**Driverless street sweeper for hire**

**Who and why**
- A rental firm lets sweepers to car parks, campuses and building sites. Its customers have nobody to drive one, and they handle it roughly.
- The product is a battery-driven sweeping robot that cleans paved ground by itself and is emptied by hand.

**Goals**
- Clean a path at least 0.9 m wide, up to the kerb, without trailing dust.
- Carry 60 kg of litter. No single lift in emptying may exceed 25 kg.
- Sweep for 4 hours on a charge.
- Travel at 7 km/h or more, and climb short 10 % ramps fully loaded.
- Carry at least 10 litres of usable water to lay dust.

**Constraints**
- Fits the firm's trailers and gates: at most 1.8 m long, 1.4 m wide and 1.2 m high, and 350 kg empty.
- Charges from the firm's 48 V, 25 A chargers.
- Works in rain and road dust, in air up to 35 °C.
- Whatever wears in sweeping is changed on site by one person with hand tools, within 30 minutes.

**Safety**
- Sees people and obstacles, and slows before it reaches them.
- If it touches someone at creeping speed, it pushes with no more than 150 N.
- Emergency stop to ISO 13850.

**Volume and cost**
- 200 a year.
- A middle-priced machine: cost matters, but a unit off hire costs the firm more than a sturdy part.

**Maker**
- A small machine builder with the usual metalworking, welding and assembly shops. Local suppliers offer castings, mouldings, rubber, plastics forming, printing, coating, electronics and standard components.

**Design reasoning**

**What the brief loads**

With 60 kg of litter the robot may weigh 360 kg, or 3,530 N; a full tank adds 4 %. On a 10 % ramp it needs about 350 N for the slope and 70 N for rolling, 420 N in all. The front wheel carries at most about half the empty weight, 1,470 N. I triple that for potholes.

**Lifting litter without a large fan**

Suction alone is the first candidate. A mouth 600 wide and 20 high at 30 m/s passes 0.36 m³/s. At 2.5 kPa that is 900 W of air power, or about 1,800 W from the battery. Four hours would take 7.2 kWh for the fan alone, so it loses.

A brush roller, 280 in diameter and 600 long, does the lifting instead. It throws litter forward, up a baffle and over itself into a rear hopper. A 150 W fan only draws dusty air through a panel filter, and a small eccentric motor shakes the filter clean.

The roller alone is too narrow, and a 900 roller would not fit between the rails. Two side brushes, 510 across, bring litter inward. One brush would widen only one side, to roughly 820. Two, set for work, span 1,140 and should sweep about 1,040.

**Brushes that follow the road**

Each side brush hangs on a 285 arm, and the roller on a cradle 225 behind its pivot. Screw actuators rated at 1,500 N raise them, leaving 66 clear under the side brushes and 55 under the roller. Each rod's pin runs in a slot with about 16 of travel. A lowered brush therefore rests on the road by its own weight and can ride over bumps.

A side brush presses with about 55 N. At a friction of 0.5 and a radius of 235 it needs 6.5 N m, against the gearmotor's rated 7 and peak 14. That margin is thin and rests on guesses: the torque has to be measured, and beyond 7 a larger gearmotor is needed.

The roller's motor sits almost straight above the cradle pivot, so its 5.9 kg hardly loads the bristles. About 100 N remains at the roller: 100 × 0.5 × 0.14 = 7 N m. The 800 W motor gives 12 N m through a 20:100 toothed belt.

**Three wheels, one of them steered**

Two driven rear wheels and a free castor would turn well, but on a cross slope the castor holds no course, and each motor needs its own brake. I choose one bought transaxle with a differential and a spring-applied brake, and a steered front wheel. At 80° of lock and an 890 wheelbase it turns about a point 157 from the middle of the rear axle.

The transaxle's peak is 68 N m at each wheel: 2 × 68 / 0.15 = 907 N, against 420. Its rated 333 N falls short of 420, so ramps must be short.

If the whole front tyre scrubbed at the edge of its 66 width, steering would take 1,470 × 0.8 × 0.033 = 39 N m. The servo and its 100:1 gearbox are rated at 45. Two 30206 taper roller bearings carry the stem, so the wheel's load does not reach the gearbox.

**A frame that lets the roller out**

The frame is welded from 40 x 60 x 3 tube in S235. Two 40 x 40 x 3 spines carry the front wheel 160 ahead of the front cross member. Tripled load gives 1,470 × 3 × 160 / 9,700 mm³ = 73 MPa.

A worn roller has to come out sideways. Dropping it below would mean jacking the robot, so the left rail has a gap of 338, tied by a 4 mm screwed door. With the door off, the loaded robot standing on its right rail alone would stress it to 3,530 × 890 / 8 / 8,760 mm³ = 45 MPa. It may stand like that, but must not drive.

**Sixty kilos, emptied by hand**

One 60 kg bin needs a powered lift, and two bins exceed 30 kg each. Three bins of 1.5 mm aluminium weigh about 22 kg each with the litter spread evenly. They stand in a drawer of 1.5 mm stainless steel, chosen for wet litter, on slides rated at 110 kg a pair.

The slides fall 1.5° toward the tail, so the seals on the drawer's rims drop away from the deck above instead of rubbing. The front and rear walls close against face seals, drawn in by a ramped latch.

**Seeing, touching and stopping**

The roof lidar stands on a steel mast from the frame, since the plastic hood would let it sway. Two corner lidars, a depth camera and ultrasonic rangers watch the near field.

The bumper is the last guard. Two springs of 2.8 N/mm, preloaded by 9, press with 2 × 2.8 × 24 = 134 N at the full 15 of travel. The proximity switches stand 2 from their flag and reach 5, so they trip after about 3. The stop button, both bumper switches and the lidars' inner zones open a safety relay, which drops two contactors and the brake.

**Power and its cables**

The chargers set 48 V. An 80 Ah lithium iron phosphate battery holds 3,840 Wh. Four hours allow 960 W. At full speed the roller's shaft takes 7 × 63 = 440 W, the side brushes' 2 × 6.5 × 10.5 = 136 and the fan's up to 150, which leaves 234 for travel, electronics and all losses. The battery sits on the spines, between the front wheel and the roller, with fuses, contactors and the large drivers on a bridge over it and the control box on rubber mounts above.

Cables enter that box through membranes. Those to the side brushes' motors hang in loops, and the tail's looms pass the middle bulkhead through grommets.

**Processes for 200 a year**

Most structure is laser-cut, folded sheet and sawn tube, which need no special tools. Most fixings for covers are rivet nuts, because thin sheet and closed tube hold no full thread.

The large covers are vacuum-formed 4 mm ASA. Injection tools of that size would not pay at this volume. Forming asks for generous radii, and 9 mm holes under flanged M6 screws let the skin grow with heat. Only the small sensor horns and light housings are injection moulded. The lidar shelves are printed, and the water tank is rotationally moulded.

**Building and servicing it**

The chassis is welded, coated and fitted with rivet nuts. Then come axle, roller, front wall, steering, side brushes and bumper; next fan, filter and water; then battery, controls, mast and hopper; last the sensors, shell, lid and side brush discs.

To change the roller, the rail door, the idler plate and a hatch with its skirt come off, twelve screws in all. The top of a new roller reaches 18 above the side panel's lower edge, so its bristles bend there on the way in. The filter lies under the rear lid behind four hand knobs.

**Check against the brief**

- **Path, 0.9 m:** about 1.04 m expected; to be tested, as are dust and sweeping along a kerb.
- **Payload, 60 kg, and lifts under 25 kg:** about 22 kg a bin if the litter spreads evenly, but the lift is missed for a bin heaped with wet sand: 45 / 3 × 2 kg/l = 30 kg, 32 with the bin. Five narrower bins would hold 43 / 5 × 2 = 17 kg each, 19 with the bin, but their grips would be only 97 long, too short for a broad hand in a work glove. A grip that fits such a hand has to be worked out first. The three bins hold only 27 litres level with their low front lips, and perhaps 45 heaped toward the back. That is enough for 60 kg of sand, but the payload is missed with lighter litter: leaves will fill them long before 60 kg. Is 60 kg of sand enough for the buyer, or must the hopper grow for lighter litter?
- **Four hours:** not shown, as 234 W may not cover travel, electronics and losses. That budget has to be worked out, then tested; if it fails, the roller must turn slower or the battery grow.
- **7 km/h:** met, 8.0 at 141 rpm on 300 wheels.
- **10 % ramp:** met for short climbs, on peak torque. Near people and walls the robot creeps, and 5 m take 100 s at 420 / 333 = 1.26 times the rated torque; the motor's heat there is to be tested.
- **Water, 10 litres:** met, about 12.5 usable. At the pump's full 2 l/min that lasts six minutes, so it must spray in bursts.
- **Size:** met: about 1.64 m long with the brushes raised, 1.20 wide and 1.035 high.
- **350 kg empty:** about 300 by estimate; to be weighed.
- **Chargers:** met, if their end voltage suits lithium iron phosphate, which the firm has yet to confirm, and once their leads carry the socket's keyed plug with its pilot loop; the charging circuit is fused at 30 A.
- **Rain and 35 °C:** to be tested. The control box should run 29 K above the air around it, 64 °C against its units' 70 if that air is at 35. Sun on the hood and the drivers' heat under it eat into the 6 K left, so the hood's venting has to be worked out.
- **30-minute changes:** to be tested.
- **Slowing for people:** the lidars' outer zones must cut speed to 0.05 m/s, where the model's notes still say 0.2; to be tested.
- **150 N touch:** 134 N on the springs, but only if the robot stops within the 12 left after the switch trips; to be tested. At 0.2 m/s, about 0.1 s for relay and brake would take 20, and braking at 2 m/s² another 10, which is 18 too much. So the robot must creep forward at 0.05 m/s near people and walls, though it sweeps slowly there: relay and brake take 5, and braking less than 1. Down a 10 % ramp the brake has only about 1 m/s² left. If the contactors drop first, the robot rolls free for up to 0.1 s and reaches 0.15 m/s: 5 + 5 + 11 = 21, or 9 too much. They must drop only once the brake holds; then 5 + 1.3 = 6.3 is enough. It backs off at 0.2 m/s and has no bumper at the tail, so there the rear rangers must stop it before it touches anyone; to be tested. At road level the bristles reach ahead of the bar and are not sensed. A bar low enough to feel a shoe would push cans along, so the lidars' inner zones reach 400 ahead of the bristles: 320 for a shoe, and 50 to see the leg and stop. How hard the bristles push on a shoe has to be measured.
- **ISO 13850:** to be assessed. The only stop button is at the tail. Two more are needed, one on each side near the nose.
- **Middle price:** not costed.

Stop buttons, bins, creep speed and the contactors' delay hold up the model's release; the hopper's volume waits for the buyer's answer. A larger one needs more room around the axle, with slides and bins to suit; that has to be worked out. The model that follows has none of these: the two stop buttons, the narrower bins, the larger hopper, the creep at 0.05 m/s and the delayed contactors.

design.py (build123d, millimetres) builds the pieces and their assembly, and ends with product, the parts list, where each made piece names the folder of its shop programs. Its other words: bodies: what moves as one, the first standing still; joins: how the copies of a body hold; joints: a tree, each at 0 in the pose drawn; stops: copies that meet at the end of a range; loops: pins that close a linkage; couples: gears, screws, belts and cables; followers: pushed along until they touch; rolls: how it runs on the floor; springs: their two ends; cables: drawn only; order: each copy with the way it comes from, and how far; show: about six seconds of the product at work; along: threaded on before the wire is fixed; carries: the load of its use; yearly: how many are made in a year; spec: the ratings, loads, sizes and flows of such a product; drives: what moves each axis; tools: tool points with their payload. Part 1 of 6:

FILE: design.py
"""Driverless three-wheel street sweeper. x across, y from the nose backward, z up; it drives toward -y."""

import functools
import math

from build123d import *


SIDES = (1, -1)
PX, NX, PY, NY, PZ, NZ = (1, 0, 0), (-1, 0, 0), (0, 1, 0), (0, -1, 0), (0, 0, 1), (0, 0, -1)
UP, DOWN = (Align.CENTER, Align.CENTER, Align.MIN), (Align.CENTER, Align.CENTER, Align.MAX)
CUT, KEEP = Mode.SUBTRACT, Mode.INTERSECT
PITCH = {3: 0.5, 4: 0.7, 5: 0.8, 6: 1, 8: 1.25, 10: 1.5, 12: 1.75}  # ISO 261 coarse threads
CLEAR = {3: 3.4, 4: 4.5, 5: 5.5, 6: 6.6, 8: 9, 10: 11, 12: 13}  # ISO 273 clearance holes
RIVET_NUTS = {4: (6, 8.7, 4.5), 5: (7, 9.8, 5.5), 6: (9, 11.2, 6.5)}  # give sheet and tube a full thread, by size: hole, length as set, thread
NUT_HOLE = {size: hole for size, (hole, _, _) in RIVET_NUTS.items()}
END_PLATES = {6: (24, 4), 8: (30, 5), 10: (38, 6)}  # hold hubs and pulleys on their shafts, by screw size: diameter, thickness
KEYS = {5: (5, 3, 2.3), 6: (6, 3.5, 2.8), 8: (7, 4, 3.3)}  # DIN 6885 by width: height, depth in the shaft, depth in the hub
PLATE, SHEET, THIN = 3, 2, 1.5  # sheet thicknesses
EDGE_BREAK = 0.3  # at 45 degrees, on the cut edges of sheet that a hand meets


# ---------------------------------------------------------------- Drawing aids
def sin(degrees):
    return math.sin(math.radians(degrees))


def cos(degrees):
    return math.cos(math.radians(degrees))


def tan(degrees):
    return math.tan(math.radians(degrees))


def spot(point, normal=PZ):
    """The place of a screw or a round part: its z points along normal, out of the work."""
    return Plane(point, x_dir=PX if abs(Vector(normal).X) < 1e-6 else Vector(PY).cross(Vector(normal)), z_dir=normal).location


def spots(normal, points):
    return [spot(point, normal) for point in points]


def ring(diameter, count, z=0, normal=PZ, start=0):
    """Places on a bolt circle about z."""
    return spots(normal, [(diameter / 2 * cos(start + 360 * k / count), diameter / 2 * sin(start + 360 * k / count), z) for k in range(count)])


def placed(frames, places):
    return [frame * place for frame in frames for place in places]


def within(frame, places):
    return [frame.inverse() * place for place in places]


def deeper(places, depth):
    return [place * Pos(0, 0, -depth) for place in places]


def opposite(places, depth):
    """The same axes, seen from the far side of a grip."""
    return [place * Pos(0, 0, -depth) * Rot(180, 0, 0) for place in places]


def along(x):
    """Sketch plane (y, z) at x; it extrudes toward +x."""
    return Plane.YZ.offset(x)


def across(y):
    """Sketch plane (x, z) at y; it extrudes toward the nose."""
    return Plane.XZ.offset(-y)


def level(z):
    return Plane.XY.offset(z)


def outline(points):
    """A face through points (u, v); a third number rounds that corner, or chamfers it if negative."""
    face = Face(Wire.make_polygon([point[:2] for point in points]))
    for u, v, size in (point for point in points if len(point) > 2 and point[2]):
        corner = [face.vertices().sort_by_distance((u, v, 0))[0]]
        face = face.fillet_2d(size, corner) if size > 0 else face.chamfer_2d(-size, -size, corner)
    return face if face.normal_at().Z > 0 else -face


def window(u0, u1, v0, v1, radius=0):
    return outline([(u0, v0, radius), (u1, v0, radius), (u1, v1, radius), (u0, v1, radius)])


def both_sides(half):
    """Completes the right half of a symmetric outline."""
    return half + [(-point[0], *point[1:]) for point in half[::-1]]


def hull(*circles):
    """The face that wraps circles (u, v, r), listed anticlockwise."""
    touches = []
    for (u0, v0, r0), (u1, v1, r1) in zip(circles, circles[1:] + circles[:1]):
        angle = math.degrees(math.atan2(v1 - v0, u1 - u0) - math.acos((r0 - r1) / math.hypot(u1 - u0, v1 - v0)))
        touches.append((angle, (u0 + r0 * cos(angle), v0 + r0 * sin(angle)), (u1 + r1 * cos(angle), v1 + r1 * sin(angle))))
    edges = []
    for (u, v, r), (before, _, arrive), (after, leave, end) in zip(circles, touches[-1:] + touches, touches):
        middle = before + (after - before) % 360 / 2
        edges += [Edge.make_three_point_arc(arrive, (u + r * cos(middle), v + r * sin(middle)), leave), Edge.make_line(leave, end)]
    return Face(Wire(edges))


def bend_radius(thickness):
    return thickness if thickness <= 3 else thickness + 1


def strip(points, thickness):
    """The section of a bent sheet: points run along one face, and the metal lies to their left."""
    line, radius = [Vector(*point) for point in points], bend_radius(thickness)
    ways = [(b - a).normalized() for a, b in zip(line, line[1:])]
    near, far = [], []
    for point, before, after in zip(line, ways[:1] + ways, ways + ways[-1:]):
        turn = before.cross(after).Z
        other = point + Vector(PZ).cross(before + after) * (thickness / (1 + before.dot(after)))
        sizes = (0, 0) if abs(turn) < 1e-6 else (radius + thickness, radius) if turn > 0 else (radius, radius + thickness)
        near.append((point.X, point.Y, sizes[0]))
        far.append((other.X, other.Y, sizes[1]))
    return outline(near + far[::-1])


def flange(middle, width, inward, leg, reach, thickness):
    """Bends a flange from the sheet being built; middle lies on the outside corner line, inward points into the sheet."""
    inward, leg = Vector(inward).normalized(), Vector(leg).normalized()
    plane = Plane(middle, x_dir=-inward, z_dir=leg.cross(inward).normalized())
    tip = (reach * leg.dot(plane.x_dir), reach * leg.dot(plane.y_dir))
    extrude(plane * strip([(-6 * thickness, 0), (0, 0), tip], thickness), amount=width / 2, both=True)


def drill(diameter, places, depth, ahead=0):
    with Locations(*deeper(places, -ahead)):
        Cylinder(diameter / 2, depth + ahead, align=DOWN, mode=CUT)


def blind(thread, places, depth):
    """A tapped blind hole: the thread to depth, then the tap drill's run-out and point."""
    core, run = (thread - PITCH[thread]) / 2, depth + 3 * PITCH[thread]
    section = outline([(0, 0), (thread / 2, 0), (thread / 2, -depth), (core, -depth), (core, -run), (0, -run - 0.6 * core)])
    for place in places:
        add(place * Solid.revolve(Plane.XZ * section, 360, Axis.Z), mode=CUT)


def block(x0, x1, y0, y1, z0, z1, radius=0, mode=Mode.ADD):
    extrude(level(z0) * window(x0, x1, y0, y1, radius), amount=z1 - z0, mode=mode)


def barrel(diameter, point, normal, length, mode=Mode.ADD):
    with Locations(spot(point, normal)):
        Cylinder(diameter / 2, length, align=UP, mode=mode)


def hexagon(flats, z0, z1, mode=Mode.ADD):
    extrude(level(z0) * outline([(flats / 2 / cos(30) * cos(60 * k), flats / 2 / cos(30) * sin(60 * k)) for k in range(6)]), amount=z1 - z0, mode=mode)


def turn(profile, mode=Mode.ADD):
    """Revolves a profile (r, z) about z."""
    revolve(Plane.XZ * outline(profile), Axis.Z, mode=mode)


def key_shape(width, z0, z1):
    return hull((0, z0 + width / 2, width / 2), (0, z1 - width / 2, width / 2))


def keyseat(shaft, width, z0, z1):
    extrude(along(shaft / 2 - KEYS[width][1]) * key_shape(width, z0, z1), amount=width, mode=CUT)


def fitted_key(shaft, width, z0, z1):
    extrude(along(shaft / 2 - KEYS[width][1]) * key_shape(width - 0.03, z0, z1), amount=KEYS[width][0])


def keyway(bore, width, z0, z1):
    block(0, bore / 2 + KEYS[width][2], -width / 2, width / 2, z0, z1, mode=CUT)


def aimed(base, tip, pin):
    """The place of an actuator or strut: z from base to tip, y along its pins."""
    way = (tip.position - base.position).normalized()
    return Plane(base.position, x_dir=Vector(pin).cross(way), z_dir=way).location


# ---------------------------------------------------------------- Shell
WALL, SKIN_HOLE = 4, 9  # formed skin; wide holes under flanged screws let it grow with heat
HEM, HALF, CORNER = 262, 410, 122  # lower edge, half width there, radius of the long corners
TUMBLE, TAPER, WAIST = 4, 3, 360  # the flanks lean in, and narrow toward the nose ahead of WAIST
BROW, CREST, TAIL = (0, 655, 160), (660, 902, 600), (1435, 868, 160)  # corners of the side view: y, z, radius
TAIL_LEAN = 3
NOSE_END, HOOD_END, BELT_LINE, GAP = 260, 982, 660, 3  # seams
TAIL_OPENING = 300  # half the width between the side panels
SEAM_SEAL = GAP + 1  # a sponge strip on one edge of each seam, which the next panel squeezes
PEDESTAL_Y, PEDESTAL_TOP, PEDESTAL_R, PEDESTAL_LEAN = 660, 950, 86, 33
NOTCH_TOP, NOTCH_HALF, NOTCH_LEAN = 354, 245, 18
EYE_X, EYE_Z, EYE_D = 144, 500, 88
CAMERA_Z, CAMERA_W, CAMERA_H = 405, 107, 34
PORT_X, PORT_Z, PORT_D = 262, 455, 14
LIGHT_X, LIGHT_Z, LIGHT_L, LIGHT_W = 301, 427, 290, 28
LENSES, LENS_PITCH = 9, 26.5
LIGHT_DEPTH, LIGHT_H, MOULD_DRAFT = 6, 21, 1  # from the sensor panel to the lenses, and to the face of their housing
SHELF_X, SHELF_Y, SHELF_Z, SHELF_R, SHELF_FOOT = 398, 30, 393, 52, 338
VENTS = [(885 + 16 * k, 612) for k in range(6)]  # exhaust and cooling slots
SLOPE = math.degrees(math.atan2(CREST[1] - BROW[1], CREST[0] - BROW[0]))
FALL = math.degrees(math.atan2(TAIL[1] - CREST[1], TAIL[0] - CREST[0]))


def flank(side, y, z):
    """The place on the flat of a flank."""
    taper = TAPER if y < WAIST else 0
    x = HALF - (z - HEM) * tan(TUMBLE) - (WAIST - y) * tan(taper) / cos(TUMBLE)
    return spot((side * x, y, z), (side * cos(TUMBLE) * cos(taper), -sin(taper), sin(TUMBLE) * cos(taper)))


def roof(x, y):
    """The place on the slope of the hood, or on the roof behind the crest."""
    angle = SLOPE if y < CREST[0] else FALL
    return spot((x, y, CREST[1] + (y - CREST[0]) * tan(angle)), (0, -sin(angle), cos(angle)))


def nose_corner(side, angle, z):
    """The place on a front corner, angle from straight ahead."""
    lean = Location((side * HALF, 0, HEM), (0, -side * TUMBLE, 0))
    centre = -(WAIST - CORNER) * tan(TAPER) - CORNER / cos(TAPER)
    return lean * spot((side * (centre + CORNER * sin(angle)), CORNER * (1 - cos(angle)), z - HEM), (side * sin(angle), -cos(angle), 0))


# ---------------------------------------------------------------- Chassis
RAIL_W, RAIL_H, RAIL_Z = 40, 60, 230
RAIL_TOP, RAIL_LOW = RAIL_Z + RAIL_H / 2, RAIL_Z - RAIL_H / 2
RAIL_X, FRONT_Y, MID_Y, REAR_Y, REAR_CUT = 410, 470, 1000, 1450, 88  # centre lines; the rear corners are cut at 45 degrees
INNER_X, SPINE_X, SPINE, SPINE_FRONT = 225, 90, 40, 15
OUTER, FRONT_FACE, MID_FACE, DECK = RAIL_X + RAIL_W / 2, FRONT_Y - RAIL_W / 2, MID_Y - RAIL_W / 2, RAIL_TOP + SPINE
BEAM_L, BEAM_W, BEAM_H = 470, 60, 40
BEAM_TOP = DECK + BEAM_H
BULKHEAD_Y, PORTAL_Y, POST_Y, POST, POST_L = 215, 1435, 1312, 30, 350
CHAMBER_X, CHAMBER_FRONT, CHAMBER_LOW, UPPER_DECK = 306, 645, 46, 540
INLET, INLET_STEP = (-245, 245, 410, 528), 5  # the hopper's mouth is wider all round by the step
BAFFLE = [(650, 82), (650, 250), (758, 420), (MID_FACE - PLATE - 1, INLET[3] + SHEET)]
BAFFLE_LEAN = math.degrees(math.atan2(BAFFLE[2][0] - BAFFLE[1][0], BAFFLE[2][1] - BAFFLE[1][1]))
SPINE_L = BAFFLE[1][0] + (RAIL_TOP + SPINE / 2 - BAFFLE[1][1]) * tan(BAFFLE_LEAN) - SPINE_FRONT
BELLY, BELLY_END, FLAP_LOW, FLAP_TOP, SKIRT_LOW, RUBBER = 80, 610, 15, 104, 5, 3
FLAP, FINGER = 2, 50  # the two front flaps are thin, and slit into fingers that give way one by one
SKIRT_TOP, SKIRT_Y, SKIRT_L, CROSS_L = CHAMBER_LOW + 22, 813, 320, 2 * CHAMBER_X - 4
HATCH, ROLLER_WAY = (647, 973, CHAMBER_LOW, 293), (666, 954, 0, 285)  # the left wall is open down to the road: the roller slides out this way
RAIL_GAP, ROLLER_DOOR = (640, 978), 4  # and between the ends of the left rail, which a thick door ties
SKIRT_X = (CHAMBER_X + PLATE, CHAMBER_X + PLATE + SHEET)  # on the right wall, on the hatch
WALL_FACE = FRONT_FACE - PLATE
MAST, MAST_SEAT, MAST_FOOT = 40, 8, 6
MAST_LOW, MAST_TOP = DECK + MAST_SEAT + MAST_FOOT, PEDESTAL_TOP - WALL - MAST_FOOT
MAST_OUTLET, MAST_WAY = spot((-MAST / 2, PEDESTAL_Y, 740), NX), 22
CRUSH_D, CRUSH_WALL = 12, 1.5  # sleeves welded into the tubes and dressed flush, where bolts go through
PASSAGES, GROMMET, LANE = [(345, 400), (-310, 700), (315, 625)], 40, 8  # cable holes of the middle bulkhead; pitch of the cables in one

FRONT_MEMBER_AT = Location((0, FRONT_Y, RAIL_Z), (0, 0, 180))
RAIL_SPANS = [(FRONT_Y, REAR_Y - REAR_CUT), (FRONT_Y, RAIL_GAP[0]), (RAIL_GAP[1], REAR_Y - REAR_CUT)]  # the right rail, and the two parts of the left one
SIDE_RAIL_AT = [Location((s * RAIL_X, sum(span) / 2, RAIL_Z), (0, 90 - 90 * s, 0)) * Rot(0, 0, -90) for s, span in zip((1, -1, -1), RAIL_SPANS)]
CORNER_TUBE_AT = [Location((s * (RAIL_X - REAR_CUT / 2), REAR_Y - REAR_CUT / 2, RAIL_Z), (0, 0, -45 * s)) for s in SIDES]
INNER_RAIL_AT = [Location((s * INNER_X, (MID_Y + REAR_Y) / 2, RAIL_Z), (0, 0, 90 * s)) for s in SIDES]
SPINE_AT = [Location((s * SPINE_X, SPINE_FRONT + SPINE_L / 2, RAIL_TOP + SPINE / 2), (0, 0, 90)) for s in SIDES]
BEAM_AT = Pos(0, SPINE_FRONT + BEAM_W / 2, DECK + BEAM_H / 2)
POST_AT = [Location((s * (flank(1, POST_Y, RAIL_TOP).position.X - (WALL + POST / 2) / cos(TUMBLE)), POST_Y, RAIL_TOP), (0, 0, 90 - 90 * s)) * Rot(0, -90 - TUMBLE, 0) * Pos(POST_L / 2, 0, 0) for s in SIDES]
MAST_AT = Location((0, PEDESTAL_Y, (MAST_LOW + MAST_TOP) / 2), (0, -90, 0))

NOSE_SCREWS = [flank(s, NOSE_END - 20, z) for s in SIDES for z in (420, 570)]
SIDE_SCREWS = [flank(s, y, z) for s in SIDES for y, z in ((NOSE_END + 22, 420), (NOSE_END + 22, 570), (945, 320), (945, 530), (POST_Y, 320), (POST_Y, 570))]
HOOD_SCREWS = [roof(x, NOSE_END + 25) for x in (-156, 0, 156)] + [flank(s, 945, 710) for s in SIDES]
FRONT_TAB_SCREWS = NOSE_SCREWS + SIDE_SCREWS[:2] + SIDE_SCREWS[6:8] + HOOD_SCREWS[:3]
MIDDLE_TAB_SCREWS = SIDE_SCREWS[2:4] + SIDE_SCREWS[8:10] + HOOD_SCREWS[3:]
WALL_SCREWS = spots(NY, [(x, WALL_FACE, RAIL_Z) for x in (-385, -190, 0, 190, 385)])
FLAP_SCREWS = spots(NY, [(x, WALL_FACE - FLAP - PLATE, FLAP_TOP - 11) for x in range(-400, 401, 200)])
SKIRT_SCREWS = [spot((s * (x + RUBBER + PLATE), y, SKIRT_TOP - 11), (s, 0, 0)) for s, x in zip(SIDES, SKIRT_X) for y in (SKIRT_Y - 100, SKIRT_Y + 100)]
REAR_SKIRT_SCREWS = spots(PY, [(x, MID_FACE + RUBBER + PLATE, SKIRT_TOP - 11) for x in (-280, 0, 280)])
CHAMBER_FLAP_SCREWS = spots(NY, [(at.position.X, BAFFLE[0][0] - FLAP - PLATE, FLAP_TOP - 11) for at in REAR_SKIRT_SCREWS])
HATCH_SCREWS = spots(NX, [(-CHAMBER_X - PLATE - SHEET, y, z) for y, z in ((HATCH[0] + 11, 215), (HATCH[1] - 9, 215), (HATCH[1] - 9, 95))])
DOOR_SCREWS = spots(PX, [(OUTER + SHEET, y, RAIL_Z) for y in (500, 725, 950)]) + spots(NX, [(-OUTER - ROLLER_DOOR, y, RAIL_Z) for y in (500, 555, 610, 1010, 1070, 1130)])
MAST_BOLTS = spots(PZ, [(s * 45, PEDESTAL_Y, MAST_LOW) for s in SIDES])
MAST_TIE = [spot((0, PEDESTAL_Y + MAST / 2 + PLATE, UPPER_DECK + 26), PY)]

# ---------------------------------------------------------------- Bumper
BUMPER_Y, BUMPER_Z, BUMPER_D = -55, DECK + BEAM_H / 2, 32
BUMPER_STRAIGHT, BUMPER_SWEEP, BUMPER_BEND, BUMPER_END = 280, 10, 200, 178  # half the middle, sweep of the ends, bend radius, straight end
ROD_X, ROD_D, BUMPER_TRAVEL = 205, 16, 15
BUMPER_WALL, ROD_SPIGOT, ROD_TAP = 2, 12, 14
ROD_PLAY, ROD_STEP, ROD_TAIL = 0.3, 30, 13.5  # the thin tails let the bar cock by 1 degree, so that a knock on one end trips that end's switch
GUIDE_Y, GUIDE_L, GUIDE_D, FLAG = 5, 76, 24, 4
SPRING_SEAT, SPRING_D, SPRING_WIRE = BUMPER_Y + BUMPER_D / 2 + 4, 33, 2.5
SPRING_L, FLAG_Y = SPINE_FRONT - PLATE - SPRING_SEAT, GUIDE_Y + GUIDE_L + 1
ROD_AT = spots(PY, [(s * ROD_X, 0, BUMPER_Z) for s in SIDES])
CAP_AT = [Pos(s * (BUMPER_STRAIGHT + BUMPER_BEND * sin(BUMPER_SWEEP)), BUMPER_Y + BUMPER_BEND * (1 - cos(BUMPER_SWEEP)), BUMPER_Z)
          * spot((0, 0, 0), (s * cos(BUMPER_SWEEP), sin(BUMPER_SWEEP), 0)) * Pos(0, 0, BUMPER_END) for s in SIDES]
FLAG_SCREWS = deeper(ROD_AT, -FLAG_Y - FLAG)
SWITCH_AT = [Pos(s * 160, FLAG_Y - 2, BEAM_TOP) for s in SIDES]
SWITCH_HOLES = spots(PZ, [(s * 7, -22, 16) for s in SIDES])
NOZZLE_AT = spots(NY, [(s * ROD_X, 60, 248) for s in SIDES])

# ---------------------------------------------------------------- Steering
STEER_Y, FRONT_R, FRONT_W = 290, 85, 66
BOND = 0.02  # the cement between a solid tyre and its rim
FORK_Z, FORK_PLATE, FORK_W, FORK_HOLES, FORK_LEG = 207, 6, 116, 47, 5
LEG_TOP_X, LEG_X = 36, 42  # the legs' inner faces at the plate and at the axle
STEM_FLANGE = 8
STEM_LOW = FORK_Z + FORK_PLATE + STEM_FLANGE
TAPER_BORE, TAPER_OD, TAPER_T, TAPER_B, TAPER_C = 30, 62, 17.25, 16, 14  # bearing 30206, ISO 355
HEAD_D, HEAD_LOW, HEAD_TOP, HEAD_FLANGE = 80, 246, 368, 10
LOWER_CONE, UPPER_CUP = 254, 340
RING_Z, RING_D, STEM_END, STEM_D = HEAD_TOP + PLATE, 51, 416, 20
COUPLING_Z, COUPLING_L, COUPLING_D = 391, 54, 40
SERVO_Z, SERVO_PLATE = 458, 6
PILLAR_L, PILLAR_AF, CAP_TAP = SERVO_Z - SERVO_PLATE - DECK - HEAD_FLANGE, 18, 9
STEM_KEY = (394, 414)
STEER_AT = Pos(0, STEER_Y, 0)
FRONT_AXLE_AT = spot((0, STEER_Y, FRONT_R), PX)
SERVO_AT = spot((0, STEER_Y, SERVO_Z), NZ)
BALL_BORE, BALL_OD, BALL_W = 20, 47, 14  # bearing 6204, ISO 15
FRONT_SEAT = 16  # the wheel's bearings stand this far from its middle
FORK_BOLTS = spots(NZ, [(a * FORK_HOLES, STEER_Y + b * FORK_HOLES, FORK_Z) for a in SIDES for b in SIDES])
HEAD_BOLTS = spots(NZ, [(a * SPINE_X, STEER_Y + b * 40, RAIL_TOP) for a in SIDES for b in SIDES])
PILLAR_AT = opposite(HEAD_BOLTS, SPINE + HEAD_FLANGE)
CAP_SCREWS = ring(72, 3, RING_Z, start=-90)
READER_AT = Location((0, STEER_Y, RING_Z), (0, 0, 90))
READER_HOLES = spots(PZ, [(RING_D / 2 + 17, s * 14, 10) for s in SIDES])
SERVO_HOLES = ring(70, 4, SERVO_PLATE, start=45)
COUPLING_SCREWS = spots(PX, [(STEM_D / 2 + 10.5, 0, z) for z in (13, COUPLING_L - 13)])

# ---------------------------------------------------------------- Rear axle
AXLE_Y, REAR_R, REAR_W, TRACK, AXLE_D = 1180, 150, 80, 650, 25  # the tyres run 25 inside the rails; a wheel moves out by 20 to come off
AXLE_PLATE, PAD = 10, 10
HUB_SEAT, HUB_FACE, HUB_END, HUB_PILOT, WHEEL_DISC = 261, 300, 307, 50, 5  # the wheel's disc is set inward, so that its tyre tilts out between hub and rail
AXLE_AT = [spot((0, AXLE_Y, REAR_R), (s, 0, 0)) for s in SIDES]
AXLE_BOLTS = spots(NZ, [(s * INNER_X + a * 35, AXLE_Y + b * 40, RAIL_LOW - AXLE_PLATE - PAD) for s in SIDES for a in SIDES for b in SIDES])
WHEEL_HOLES = ring(84, 4, HUB_FACE + WHEEL_DISC, start=45)

# ---------------------------------------------------------------- Side brushes
PIVOT, BRUSH_ROLL, BRUSH_TILT = (311, 399, 302), 9, 6
ARM, ARM_W, ARM_H, MOTOR_PLATE = 285, 40, 30, 6
BRUSH_R, BRUSH_H, DISC_R, DISC_H, TUFTS = 255, 128, 107, 16, 90
MOTOR_FACE = 204  # above the bristles' tips
HUB_BORE, HUB_D, HUB_L, HUB_FLANGE, HUB_PLATE, HUB_SPIGOT = 15, 40, 32, 76, 9, 30
ARM_DOWN, ARM_TOUCH, ARM_UP = -9, -3.5, 5  # the actuator's outer end switch; new bristles meet the road, with the column set for work; its inner end switch, 66 clear
LEAN, LEAN_Z, LEAN_ARM = 12, -86, 28  # for work the column is turned on its lower bolt until the brush leans 3 degrees outward; the upper bolt clamps it in a slot
COLUMN_W, COLUMN_T, COLUMN_LOW, COLUMN_BACK = 80, 4, -100, WALL_FACE - PIVOT[1]
BOSS_D, BOSS_L = 22, COLUMN_W - 2 * COLUMN_T - 3
LUG_T, LUG_H, PIN_D, CLEVIS = 6, 30, 8, 7
ARM_LUG, COLUMN_LUG = 130, 132
RETRACTED, STROKE, FORK_DEPTH = 170, 25, 32  # actuator, pin to pin; the whole stroke is used, from end switch to end switch
FLOAT, PIN_PLAY = 16, 0.2  # the rod's pin runs in a slot: it lifts a brush, but let down, the brush rides on the road by its own weight
COLUMN_AT = [Location((s * PIVOT[0], *PIVOT[1:]), (0, -s * BRUSH_ROLL, 0)) for s in SIDES]
ARM_AT = [at * Rot(BRUSH_TILT, 0, 0) for at in COLUMN_AT]
BRUSH_AT = [at * Pos(0, -ARM, -ARM_H / 2 - MOTOR_FACE) for at in ARM_AT]
BRUSH_MOTOR_AT = [at * spot((0, -ARM, -ARM_H / 2), NZ) for at in ARM_AT]
BRUSH_SHAFT = MOTOR_FACE - BRUSH_H + 3
LUG_AT = [at * Pos(0, -ARM_LUG, ARM_H / 2 + LUG_H) for at in ARM_AT] + [at * Location((0, COLUMN_BACK - COLUMN_T - LUG_H, COLUMN_LUG), (90, 0, 0)) for at in COLUMN_AT]
PIVOT_AXIS = [Plane(at).x_dir for at in COLUMN_AT]
COLUMN_HOLES = spots(NY, [(a * LEAN_ARM * sin(LEAN / 2), COLUMN_BACK - COLUMN_T, LEAN_Z + abs(a) * LEAN_ARM * cos(LEAN / 2)) for a in (0, *SIDES)])  # the pivot, and the ends of the slot
COLUMN_BOLTS = [at * hole for at, clamp in zip(COLUMN_AT, COLUMN_HOLES[1:]) for hole in (COLUMN_HOLES[0], clamp)]
ARM_PINS = [at * spot((s * COLUMN_W / 2, 0, 0), (s, 0, 0)) for s, at in zip(SIDES, COLUMN_AT)]
BRUSH_MOTOR_HOLES = ring(94, 4, MOTOR_PLATE, start=45)
HUB_HOLES = ring(58, 3, 0, NZ, start=60)

# ---------------------------------------------------------------- Main roller
CRADLE, ROLLER_Y, ROLLER_R, ROLLER_L = (585, 135), 810, 140, 600
ROLLER_Z, ROLLER_PLAY = ROLLER_R + 0.5, 0.5
ROLLER_DOWN, ROLLER_TOUCH, ROLLER_LIFT = -5, -0.1, 14  # the actuator's inner end switch, 19 below the road for dips and wear; new bristles meet the road; its outer end switch, 55 clear
CRADLE_X, CRADLE_T, CRADLE_END, SHAFT_D, HANGER_T = 314, 6, 48, 30, 12
CRADLE_OUT = CRADLE_X + CRADLE_T
HANGER_X, HANGER_FOOT = CRADLE_OUT + 1.5, 8
HANGER_BOLTS = spots(NZ, [(s * (HANGER_X + HANGER_T / 2 + a * 38), FRONT_Y, RAIL_LOW - HANGER_FOOT) for s in SIDES for a in SIDES])
HOUSING_SPIGOT, HOUSING_D, HOUSING_FLANGE, CORE_BORE, CORE_SEAT = 56, 90, 11, 40, 44
BEARING_X = CRADLE_OUT + HOUSING_FLANGE - BALL_W
BELT_PITCH, BELT_W, BELT_TEETH, SMALL_TEETH, LARGE_TEETH, BELT_RISE = 5, 25, 160, 20, 100, 20  # HTD 5M, 800 long
SMALL_R, LARGE_R = SMALL_TEETH * BELT_PITCH / math.tau, LARGE_TEETH * BELT_PITCH / math.tau
BELT_X, PULLEY_W = 350, 28
CENTRES = 240
for _ in range(8):  # the centre distance that the belt's length gives
    WRAP = math.asin((SMALL_R - LARGE_R) / CENTRES)
    CENTRES = (BELT_TEETH * BELT_PITCH - SMALL_R * (math.pi + 2 * WRAP) - LARGE_R * (math.pi - 2 * WRAP)) / (2 * math.cos(WRAP))
MOTOR_YZ = (ROLLER_Y - CENTRES * cos(BELT_RISE), ROLLER_Z + CENTRES * sin(BELT_RISE))
ROLLER_AT = [spot((0, ROLLER_Y, ROLLER_Z), (s, 0, 0)) for s in SIDES]
HOUSING_AT = [ROLLER_AT[0], ROLLER_AT[1] * Pos(0, 0, CRADLE_T)]  # the left one sits on a plate that unscrews
IDLER_SCREWS = spots(NX, [(-CRADLE_OUT - CRADLE_T, y, z) for y, z in ((624, 136), (648, 123), (648, 149))])
GUARD_R, GUARD_TOP, GUARD_DEPTH, GUARD_POST = 89, 190, 48, 60
GUARD_POSTS = spots(PX, [(CRADLE_OUT, y, z) for y, z in ((655, 176), (716, 142))])
DRIVE_AT = Plane((0, *MOTOR_YZ), x_dir=(0, cos(BELT_RISE), -sin(BELT_RISE)), z_dir=PX).location
ROLLER_MOTOR_AT = DRIVE_AT * Pos(0, 0, CRADLE_X)
ROLLER_MOTOR_HOLES = ring(80, 4, CRADLE_T, start=45)
HOUSING_HOLES = ring(74, 3, CRADLE_OUT + HOUSING_FLANGE + PLATE)
SHAFT_ENDS, SHAFT_TAP, HUB_TAP = [Pos(0, 0, CRADLE_OUT), spot((0, 0, -CRADLE_OUT), NZ)], 22, 18
CRADLE_PINS = [spot((s * (CRADLE_OUT + 16), *CRADLE), (s, 0, 0)) for s in SIDES]
LIFT_X, LIFT_LOW, LIFT_HIGH = -250, (510, 150), (516, 326.5)
CORE_KEY, PULLEY_KEY = (ROLLER_L / 2 - 40, ROLLER_L / 2 - 4), (BELT_X - 12, BELT_X + 8)
DRIVE_END, IDLER_END, MOTOR_END = BELT_X + 10, BEARING_X + CRADLE_T + BALL_W - 0.5, BELT_X + PULLEY_W / 2 - CRADLE_X
LIFT_BASES, LIFT_TIPS = LUG_AT[2:] + [Pos(LIFT_X, *LIFT_HIGH)], LUG_AT[:2] + [Pos(LIFT_X, *LIFT_LOW)]
LIFT_AT = [aimed(base, tip, pin) for base, tip, pin in zip(LIFT_BASES, LIFT_TIPS, PIVOT_AXIS + [NX])]
LIFT_OUT = [(tip.position - base.position).length - RETRACTED for base, tip in zip(LIFT_BASES, LIFT_TIPS)]
FLOAT_WAY = [(at * Pos(0, 0, sense)).position - at.position for at, sense in zip(LIFT_AT, (1, 1, -1))]  # from each pin along its slot: the arms hang from theirs, the cradle's lever presses up
LIFT_PINS = [at * spot((0, s * 10, z), (0, s, 0)) for at, out, s in zip(LIFT_AT, LIFT_OUT, (1, -1, 1)) for z in (0, RETRACTED + out)]

# ---------------------------------------------------------------- Hopper, filter and fan
FOAM, SEAL_GAP, SEAL_W = 10, 7, 10  # seals and pads are soft sponge, squeezed by 30 percent
LATCH_GAP = 1  # the inlet seal pushes the hopper back from its stops by this, against its latch
HOPPER_STOP = SEAL_GAP - LATCH_GAP
HOPPER_X, HOPPER_FRONT, HOPPER_BACK = 265, MID_FACE + HOPPER_STOP, PORTAL_Y + HOPPER_STOP + THIN  # an open drawer: its front and rear walls close on face seals
HOPPER_LOW, HOPPER_TOP, HOPPER_DOOR, HOPPER_RIM = 277, 576, 602, 16  # floor, rims, top of the rear wall, width of the rims
SLIDE_L, SLIDE_H, SLIDE_T, SLIDE_Z, HOPPER_PULL = 450, 53, 19, 420, 490
SLIDE_FALL = 1.5  # the slides fall toward the tail, so that the seals on the rims drop away from the deck
SLIDE_WEBS, SLIDE_BAR, RUNNER_Z = (5, 3), 6, (375, 455)  # of the outer and the inner rail; the tapped bar on the hopper's side; the plate that carries a slide
SLIDE_X = HOPPER_X + SLIDE_BAR + SLIDE_T
SLIDE_AT = [Plane((s * SLIDE_X, MID_FACE + 1, SLIDE_Z), x_dir=(0, cos(SLIDE_FALL), -sin(SLIDE_FALL)), z_dir=(-s, 0, 0)).location for s in SIDES]
RUNNER_HOLES = spots(NZ, [(x, 0, -PLATE) for x in (55, 250, 395)])
BAR_HOLES = spots(NZ, [(x, 0, SLIDE_T - SLIDE_WEBS[1]) for x in (30, SLIDE_L / 2, SLIDE_L - 30)])
BINS, BIN_W, BIN_PITCH, BIN_PLAY, BIN_TOP, BIN_GRIP = 3, 171, 176, 2, 570, 16  # the litter is lifted out in bins, each 22 kg when full
BIN_GUIDE_H, HANDLE_PLATE = 100, 6
BIN_AT = [Pos((k - (BINS - 1) / 2) * BIN_PITCH, 0, 0) for k in range(BINS)]
BIN_FRONT, BIN_BACK, BIN_LOW = HOPPER_FRONT + THIN + BIN_PLAY, HOPPER_BACK - THIN - HANDLE_PLATE - BIN_PLAY, HOPPER_LOW + THIN
HOPPER_Y, FILTER_DECK = (HOPPER_FRONT + HOPPER_BACK) / 2, HOPPER_TOP + SEAL_GAP
MOUTH = [edge + s * INLET_STEP for edge, s in zip(INLET, (-1, 1, -1, 1))]
HOPPER_STOP_AT = spots(PY, [(s * 240, MID_FACE, HOPPER_LOW + 90) for s in SIDES])
HOPPER_SWITCH_AT = Plane((HOPPER_X + 2, MID_FACE, 320), x_dir=NZ, z_dir=PY).location
FILTER, FILTER_PLAY = (-220, 220, 999, 1286), 0.5
AIR_WAY = (-200, 200, 1019, 1266)
FILTER_FLOOR, FILTER_H, BOX_TOP, RIM = FILTER_DECK + PLATE, 60, 762, 6
FILTER_Z, RIM_TOP = FILTER_FLOOR + SEAL_GAP, BOX_TOP + RIM
COVER_X, COVER_END, COVER_Z, COVER_LIP = 241, 1306, RIM_TOP + SEAL_GAP, 20
RIB_X, HANDLE_X, HANDLE_Z, HANDLE_OUT, HANDLE_BEND, HANDLE_D = 211, 110, 470, 50, 20, 12
RIB_TAPER = 40  # each end of a press rib slants in by this, so that the cover tilts out of its box under the open lid
HANDLE_ENDS, HANDLE_TAP = spots(NY, [(s * HANDLE_X, 0, 0) for s in SIDES]), 13
HANDLE_SCREWS = spots(NY, [(s * HANDLE_X, HOPPER_BACK - THIN - HANDLE_PLATE, HANDLE_Z) for s in SIDES])
KNOB_AT = spots(PZ, [(s * (COVER_X - 10), y, COVER_Z + SHEET) for s in SIDES for y in (1050, 1250)])
SHAKER_H, WEIGHT_T = 36, 10
SHAKER_AT = Location((40, 1140, COVER_Z + SHEET + SHAKER_H), (0, 90, 0))
SHAKER_HOLES = spots(PX, [(SHAKER_H + SHEET, a * 28, z) for a in SIDES for z in (-15, -75)])
BRACE_L, BRACE_W, BRACE_H, BRACE_WALL, BRACE_Z = 2 * (HOPPER_X - THIN), 15, 40, 2, 575  # the tube across the rear wall on which the latch bears
BRACE_AT = Pos(0, HOPPER_BACK + BRACE_W / 2, BRACE_Z)
LATCH_AT, LATCH_RISE, LATCH_RAMP, LATCH_LEVER = spot((0, PORTAL_Y, 626), PY), HOPPER_BACK + BRACE_W + LATCH_GAP - PORTAL_Y, 5, 95
FAN_X, FAN_Z, FAN_R, FAN_EYE, BLADES, BLADE_H = -135, 708, 100, 50, 8, 56
SCROLL_W, SCROLL_R, SCROLL_OFF, SCROLL_WRAP, SCROLL_TAIL = 73, 128, 8, 285, 170
FAN_AT = Plane((FAN_X, MID_FACE - PLATE - SCROLL_W - PLATE, FAN_Z), x_dir=NX, z_dir=PY).location  # on the motor's face
FAN_DISC = 15  # the impeller's inner face, from the motor
FAN_MOTOR_HOLES = ring(66, 4, PLATE, start=45)
SPACER_D, SPACER_WALL = 10, 1.5
SCROLL_HOLES = spots(NZ, [(-SCROLL_OFF + (SCROLL_R + 10) * cos(a), -SCROLL_OFF + (SCROLL_R + 10) * sin(a), 0) for a in (20, 160, 225)])

# ---------------------------------------------------------------- Lid
HINGE_X, HINGE_LEAF, HINGE_RISE, LID_OPEN = 195, 2, 5, 62
HINGE_AT = [roof(s * HINGE_X, HOOD_END + GAP / 2) for s in SIDES]
HINGE_HOLES = [spots(PZ, [(a * 18, b * 22, HINGE_LEAF) for a in SIDES]) for b in (-1, 1)]  # on the hood, on the lid
BRACKET_X, BRACKET_SCREW_Y, STOP_Y, STOP_H = 253, 1190, 1185, 15
BRACKET_SCREWS = [roof(s * 215, BRACKET_SCREW_Y) for s in SIDES]
STRUT_BASE, STRUT_TIP, STRUT_OUT = (MID_FACE + LUG_H, 850), (1128, 778), 185
STRUT_EYE, STRUT_END, STRUT_BODY, STRUT_SPACER, STRUT_PIN = 6, 16, 90, 5, 12
STRUT_X = BRACKET_X + (STRUT_SPACER + STRUT_PIN) / 2
STRUT_AT = [aimed(Pos(s * STRUT_X, *STRUT_BASE), Pos(s * STRUT_X, *STRUT_TIP), PX) for s in SIDES]
STRUT_L = math.dist(STRUT_BASE, STRUT_TIP)
STRUT_TUBE_AT = [at * Plane((0, 0, 0), x_dir=PZ, z_dir=PY).location for at in STRUT_AT]
STRUT_ROD_AT = [at * Pos(STRUT_L - STRUT_OUT) for at in STRUT_TUBE_AT]
STRUT_PINS = [spot((s * (BRACKET_X + STRUT_PIN), *yz), (s, 0, 0)) for yz in (STRUT_BASE, STRUT_TIP) for s in SIDES]
STRUT_LUG_AT = [Location((s * (BRACKET_X - LUG_T / 2), *STRUT_BASE), (-90, 0, 0)) for s in SIDES]
STOP_AT = spots(PZ, [(s * (BRACKET_X - PLATE / 2), STOP_Y, RIM_TOP) for s in SIDES])
LID_SWITCH_AT = Location((BRACKET_X + 2, STOP_Y + 43, RIM_TOP), (0, 0, 90))  # sees a finger of the right bracket while the lid is shut
LOCK_Z, LOCK_D, LOCK_L, LOCK_CAM, LOCK_TURN = 680, 19, 16, 35, 180
KEEPER_X, KEEPER_W, KEEPER_REACH, KEEPER_TOP = 16, 30, 20, LOCK_Z + 9 + PLATE  # an ear of the portal, bent forward over the lock's cam
LOCK_AT = spot((0, TAIL[0] + (TAIL[1] - LOCK_Z) * tan(TAIL_LEAN), LOCK_Z), (0, cos(TAIL_LEAN), sin(TAIL_LEAN)))

# ---------------------------------------------------------------- Sensors and lights
PANEL_Y = 30
EYE_AT = spots(NY, [(s * EYE_X, PANEL_Y, EYE_Z) for s in SIDES])
EYE_HOLES = ring(74, 3, -PLATE, NZ, start=90)
CAMERA_AT = spot((0, PANEL_Y, CAMERA_Z), NY)
CAMERA_HOLES = spots(NZ, [(s * 22.5, 0, -PLATE) for s in SIDES])
PORT_AT = spots(NY, [(s * PORT_X, PANEL_Y, PORT_Z) for s in SIDES])
LIGHT_AT = [spot((s * LIGHT_X, PANEL_Y, LIGHT_Z), NY) * Rot(0, 0, s * TUMBLE + 90 - 90 * s) for s in SIDES]
LIGHT_HOLES = spots(PZ, [(0, s * 134, LIGHT_H) for s in SIDES])
LENS_AT = [Pos(0, (k - (LENSES - 1) / 2) * LENS_PITCH, LIGHT_DEPTH) for k in range(LENSES)]
BOARD, LIGHT_BOARD = 1.6, (20, 254)
LIGHT_BOARD_HOLES = spots(NZ, [(0, s * 122, LIGHT_DEPTH - BOARD) for s in SIDES])
PANEL_SCREWS = spots(PZ, [(s * 60, PANEL_Y + 26, BEAM_TOP + PLATE) for s in SIDES])
STAY_AT = spots(PY, [(s * 215, PANEL_Y + PLATE, 560) for s in SIDES])
STAY_L, STAY_AF = BULKHEAD_Y - PANEL_Y - PLATE, 12
CORNER_LIDAR_AT = [Location((s * SHELF_X, SHELF_Y, SHELF_Z), (0, 0, 90 - 90 * s)) for s in SIDES]
CORNER_LIDAR_HOLES = spots(NZ, [(18 * cos(a), 18 * sin(a), -6) for a in (90, 270)])
SHELF_SCREWS = [place for s in SIDES for place in opposite([nose_corner(s, 55, z) for z in (370, 352)], WALL + 0.05)]
LIDAR_D, LIDAR_PLATE = 109, 4
LIDAR_AT = Pos(0, PEDESTAL_Y, PEDESTAL_TOP + LIDAR_PLATE)
LIDAR_HOLES, LIDAR_PLATE_HOLES = ring(84, 3, -LIDAR_PLATE, NZ, start=90), ring(120, 4, 0, start=45)
ROOF_CAMERA_AT, ROOF_CAMERA_HOLE = roof(0, 465), 12.5

# ---------------------------------------------------------------- Battery, controls and water
BATTERY_X, BATTERY_Y, BATTERY_L, BATTERY_H = 200, 495, 270, 270
BATTERY_Z = DECK + PLATE
TRAY_X, BRIDGE_Z, BRIDGE_Y, BRIDGE_L, BUFFER_H = BATTERY_X + 2 * PLATE, BATTERY_Z + BATTERY_H + SEAL_GAP, 510, 210, 20
BRIDGE_X, BRIDGE_LOW = TRAY_X + PLATE, 345
BRIDGE_NUTS = [spot((s * BRIDGE_X, y, 358), (s, 0, 0)) for s in SIDES for y in (470, 595)]
BUFFER_AT = spots(PZ, [(a * 170, BRIDGE_Y + b * 85, BRIDGE_Z + PLATE) for a in SIDES for b in SIDES])
BOX_X, BOX_Y, BOX_Z, BOX_H = 280, (380, 632), BRIDGE_Z + PLATE + BUFFER_H, 112
FLOOR = BOX_Z + SHEET
BOX_LID, BOX_LIP = BOX_Z + BOX_H, 6  # the underside of the lid, whose posts set the squeeze of its seal; how far its lips stand out
ANTENNA_AT = Pos(-60, 595, BOX_LID + SHEET)  # under the plastic hood
BOX_GROMMETS = [spot((s * x, y, BOX_Z + 70), way) for y, way, x in ((BOX_Y[0], NY, 110), (BOX_Y[1], PY, 235)) for s in SIDES]
COMPUTER_AT, SWITCHBOX_AT, IMU_AT, RELAY_AT = Pos(-52, 548, FLOOR), Pos(-100, 425, FLOOR), Pos(0, 420, FLOOR), Pos(-228, 505, FLOOR)
CONVERTER_AT = [Pos(230, y, FLOOR) for y in (455, 555)]
CONTROLLER, CONTROLLER_AT = (100, 180), Pos(108, 510, BOX_Z + 10)
SOCKET_X, SOCKET_PITCH = 41, 19  # two rows of connectors: signals on the left, power on the right
LIFT_SOCKETS, RELAY_SOCKET = [(16 * k - 26, -80) for k in range(3)], (14.5, 80)  # on the ends: the lifts' potentiometers, and the loop through the safety relay
CONTROLLER_HOLES = spots(PZ, [(a * (CONTROLLER[0] / 2 - 5), b * (CONTROLLER[1] / 2 - 5), BOARD) for a in SIDES for b in SIDES] + [(s * 33, SOCKET_PITCH / 2, BOARD) for s in SIDES])


def feet(x, y=0):
    """Screws that come up through the floor of the control box into a unit."""
    return spots(NZ, [(a * x, b * y, -SHEET) for a in SIDES for b in (SIDES if y else (0,))])


def ears(y):
    """Screws through the two ears of a unit, whose foot is 3 thick."""
    return spots(PZ, [(0, s * y, 3) for s in SIDES])


UNIT_SCREWS = placed([COMPUTER_AT], feet(85, 55)) + placed([SWITCHBOX_AT, RELAY_AT, *CONVERTER_AT], feet(28)) + placed([IMU_AT], feet(13))
DRIVER_AT = spots(NY, [(x, BULKHEAD_Y, 470) for x in (140, -140, 0)]) + [Pos(-235, 765, UPPER_DECK + PLATE)]
POWER_DRIVER_AT = spots(PX, [(BRIDGE_X, 535, z) for z in (425, 522)])
FUSE_AT, FUSE_BLOCK_AT, *CONTACTOR_AT = spots(NX, [(-BRIDGE_X, 535, z) for z in (557, 519, 469, 409)])
ISOLATOR_AT = spot((318, MID_FACE, 690), PY)  # under the lid
PUMP_AT = Pos(-50, 765, UPPER_DECK + PLATE)
DRIVER_SCREWS, POWER_NUTS = placed(DRIVER_AT, ears(55)), placed(POWER_DRIVER_AT + [FUSE_AT, FUSE_BLOCK_AT, *CONTACTOR_AT], ears(66))
PUMP_SCREWS = placed([PUMP_AT], ears(62))
STOP_BUTTON_AT, KEY_SWITCH_AT, BUZZER_AT, CHARGE_AT, REAR_CAMERA_AT = spots(PY, [(x, PORTAL_Y, 624) for x in (-180, -115, -65, 150, 205)])
REAR_RANGER_AT = spots(PY, [(s * 255, PORTAL_Y, 624) for s in SIDES])
TANK, TANK_H, TANK_WALL, TANK_R = (28, 278, 689, 971), 230, 4, 25  # 6 of room at each end, for the moulding's scatter
TANK_Z = UPPER_DECK + PLATE
NECK, NECK_D, NECK_TOP, FILLER_D = ((TANK[0] + TANK[1]) / 2, 880), 64, 896, 44
OUTLET_AT, OUTLET_D, BARB = spot((TANK[0], 735, TANK_Z + 36), NX), 12, 6
STRAP_Y, STRAP_W, STRAP_FOOT, STRAP_PLAY = 790, 30, 26, 3.5  # the strap presses on the tank through a pad
STRAP_SCREWS = spots(PZ, [(x, STRAP_Y, TANK_Z + SHEET) for x in (TANK[0] - 20, TANK[1] + 20)])


# ================================================================ Shell
@functools.cache
def body(inset):
    """The solid inside the skin, inset from its outer face."""
    side_view = outline([(BROW[0], 100), (TAIL[0] + (TAIL[1] - 100) * tan(TAIL_LEAN), 100), TAIL, CREST, BROW])
    if inset:
        side_view = Face(side_view.outer_wire().offset_2d(-inset, Kind.INTERSECTION))
    waist = WAIST + inset * tan(TAPER / 2)
    plan = outline([(-inset, waist, 2000 - inset), (-inset - (waist + 100) * tan(TAPER), -100), (200, -100), (200, 1600), (-inset, 1600)])
    with BuildPart() as solid:
        extrude(Plane.YZ * side_view, amount=500, both=True)
        for s in SIDES:
            lean = Plane((s * HALF, 0, HEM), x_dir=(s * cos(TUMBLE), 0, sin(TUMBLE)), z_dir=(-sin(TUMBLE), 0, s * cos(TUMBLE)))
            extrude(lean * plan, amount=900, both=True, mode=CUT)
        flanks = [face for face in solid.faces() if abs(face.normal_at().X) > 0.9]
        rims = [edge for edge in solid.edges() if sum(edge in face.edges() for face in flanks) == 1 and edge.center().Z > 120]
        fillet(rims, CORNER - inset)
    return solid.part


@functools.cache
def body_with_pedestal(inset):
    top, foot = PEDESTAL_TOP - inset, 810
    radius = PEDESTAL_R + inset * tan(PEDESTAL_LEAN) - inset / cos(PEDESTAL_LEAN)
    cone = outline([(0, foot), (radius + (top - foot) * tan(PEDESTAL_LEAN), foot), (radius, top, 22 - inset), (0, top)])
    with BuildPart() as solid:
        add(body(inset))
        add(Pos(0, PEDESTAL_Y, 0) * Solid.revolve(Plane.XZ * cone, 360, Axis.Z))
        flank_of_cone = solid.faces().filter_by(GeomType.CONE)
        fillet([edge for edge in flank_of_cone.edges() if edge.bounding_box().max.Z < top - 30], 25 + inset)
    return solid.part


def skin(form, x0, x1, y0, y1, z0, z1):
    """Adds the part of the skin that lies in a box."""
    add(form(0))
    block(x0, x1, y0, y1, z0, z1, mode=KEEP)
    add(form(WALL), mode=CUT)


def nose_windows():
    """The openings of the face, in (x, z)."""
    faces = [Pos(0, CAMERA_Z) * hull(*[(s * (CAMERA_W - CAMERA_H) / 2, 0, CAMERA_H / 2) for s in SIDES])]
    for s in SIDES:
        faces += [Pos(s * x, z) * Face(Wire.make_circle(d / 2)) for x, z, d in ((EYE_X, EYE_Z, EYE_D), (PORT_X, PORT_Z, PORT_D + 1), (344, SHELF_Z + 16, 14))]
        faces.append(Location((s * LIGHT_X, LIGHT_Z, 0), (0, 0, s * TUMBLE)) * key_shape(LIGHT_W, -LIGHT_L / 2, LIGHT_L / 2))
    foot = NOTCH_HALF + (NOTCH_TOP - HEM) * tan(NOTCH_LEAN)
    return faces + [outline(both_sides([(foot + 30, HEM - 20), (foot + 30, HEM), (foot, HEM, 18), (NOTCH_HALF, NOTCH_TOP, 14)]))]


def make_nose():
    with BuildPart() as nose:
        skin(body, -500, 500, -10, NOSE_END, HEM, 1000)
        extrude([across(45) * face for face in nose_windows()], amount=50, dir=NY, mode=CUT)
        drill(SKIN_HOLE, NOSE_SCREWS, 8, 2)
        drill(CLEAR[4], SHELF_SCREWS, 8, 2)
    return nose.part

def hood_windows():
    """The filler opening, and the holes under the roof lidar, in (x, y)."""
    holes = [(*NECK, NECK_D + 6), (0, PEDESTAL_Y, MAST_WAY + 10)] + [(at.position.X, at.position.Y + PEDESTAL_Y, 12) for at in LIDAR_HOLES]
    return [Pos(x, y) * Face(Wire.make_circle(d / 2)) for x, y, d in holes]


def make_hood():
    with BuildPart() as hood:
        skin(body_with_pedestal, -500, 500, NOSE_END + GAP, HOOD_END, BELT_LINE, 1000)
        extrude([level(860) * face for face in hood_windows()], amount=100, dir=PZ, mode=CUT)
        drill(SKIN_HOLE, HOOD_SCREWS, 8, 2)
        drill(CLEAR[5], placed(HINGE_AT, HINGE_HOLES[0]), 10)
        drill(CLEAR[4], placed([LIDAR_AT], LIDAR_PLATE_HOLES), 12)
        drill(ROOF_CAMERA_HOLE, [ROOF_CAMERA_AT], 8, 2)
    return hood.part


def make_lid():
    with BuildPart() as lid:  # opens to the filter
        skin(body, -500, 500, HOOD_END + GAP, 1600, BELT_LINE, 1000)
        drill(CLEAR[5], placed(HINGE_AT, HINGE_HOLES[1]), 10)
        drill(SKIN_HOLE, BRACKET_SCREWS, 8, 2)
        drill(LOCK_D + 0.5, [LOCK_AT], 8, 2)
    return lid.part


def side_windows():
    return [Pos(y, z) * key_shape(8, -32, 32) for y, z in VENTS]


@functools.cache
def make_right_panel():
    with BuildPart() as panel:
        skin(body, TAIL_OPENING, 500, NOSE_END + GAP, 1600, HEM, BELT_LINE - GAP)
        extrude([along(360) * face for face in side_windows()], amount=60, dir=PX, mode=CUT)
        drill(SKIN_HOLE, SIDE_SCREWS[:6], 8, 2)
    return panel.part


def mirrored(piece):
    with BuildPart() as other:
        add(mirror(piece, Plane.YZ, mode=Mode.PRIVATE))
    return other.part


def make_left_panel():
    return mirrored(make_right_panel())


def seam_seal(x0, y0, y1, z0, z1):
    with BuildPart() as seal:
        skin(body, x0, 500, y0, y1, z0, z1)
    return seal.part


def make_nose_seal():
    return seam_seal(-500, NOSE_END, NOSE_END + SEAM_SEAL, HEM, 1000)


def make_hood_seal():
    return seam_seal(-500, HOOD_END, HOOD_END + SEAM_SEAL, BELT_LINE + 1, 1000)


@functools.cache
def make_right_belt_seal():
    return seam_seal(TAIL_OPENING, NOSE_END + SEAM_SEAL, 1600, BELT_LINE - GAP, BELT_LINE - GAP + SEAM_SEAL)


def make_left_belt_seal():
    return mirrored(make_right_belt_seal())


def make_neck_seal():
    with BuildPart() as seal:  # under the hood, stretched over the tank's neck
        block(-NECK_D / 2 - 14, NECK_D / 2 + 14, -NECK_D / 2 - 14, NECK_D / 2 + 14, -FOAM, 0, 30)
        drill(NECK_D - 3, [Location()], FOAM)
    return seal.part


def shelf_cone(inset):
    foot = nose_corner(1, 55, SHELF_FOOT).position
    with BuildPart() as cone:
        with BuildSketch(level(SHELF_FOOT + inset)), Locations((foot.X - 2, foot.Y + 2)):
            Circle(14 - inset / 2)
        with BuildSketch(level(SHELF_Z - 7)), Locations((SHELF_X - 3, SHELF_Y + 2)):
            Circle(SHELF_R - 7 - 1.5 * inset)
        loft()
    return cone.part


@functools.cache
def make_right_shelf():
    with BuildPart() as hollow:
        add(shelf_cone(3))
        extrude(hollow.faces().sort_by(Axis.Z)[-1], amount=1.5)
        with Locations(nose_corner(1, 55, SHELF_FOOT)):
            Box(200, 18, 200, mode=CUT)  # leaves a web 18 thick for the screws
    with BuildPart() as shelf:
        add(shelf_cone(0))
        barrel(2 * SHELF_R, (SHELF_X, SHELF_Y, SHELF_Z), NZ, 7)
        chamfer(shelf.edges().filter_by(GeomType.CIRCLE).group_by(SortBy.RADIUS)[-1], 1.5)
        add(hollow.part, mode=CUT)
        barrel(2 * CORNER, (nose_corner(1, 55, SHELF_FOOT - 20) * Pos(0, 0, -CORNER)).position, (-sin(TUMBLE), 0, cos(TUMBLE)), 100, CUT)  # the corner of the nose
        drill(3.3, SHELF_SCREWS[:2], 16)
        holes = placed(CORNER_LIDAR_AT[:1], CORNER_LIDAR_HOLES)
        drill(CLEAR[4], holes, 8)
        drill(9, holes, 0, 60)
    return shelf.part


def make_left_shelf():
    return mirrored(make_right_shelf())


# ================================================================ Chassis
def tube(length, w, h, wall=3, mitres=(0, 0), bevels=(0, 0)):
    """Adds a sawn tube along x; a mitre lengthens its +y side, a bevel its +z side."""
    with BuildSketch(Plane.YZ) as section:
        RectangleRounded(w, h, wall + 1)
        RectangleRounded(w - 2 * wall, h - 2 * wall, 1, mode=CUT)
    extrude(section.sketch, amount=length / 2 + 50, both=True)
    for s, mitre, bevel in zip((-1, 1), mitres, bevels):
        split(bisect_by=Plane((s * length / 2, 0, 0), z_dir=(-s, tan(mitre), tan(bevel))), keep=Keep.TOP)
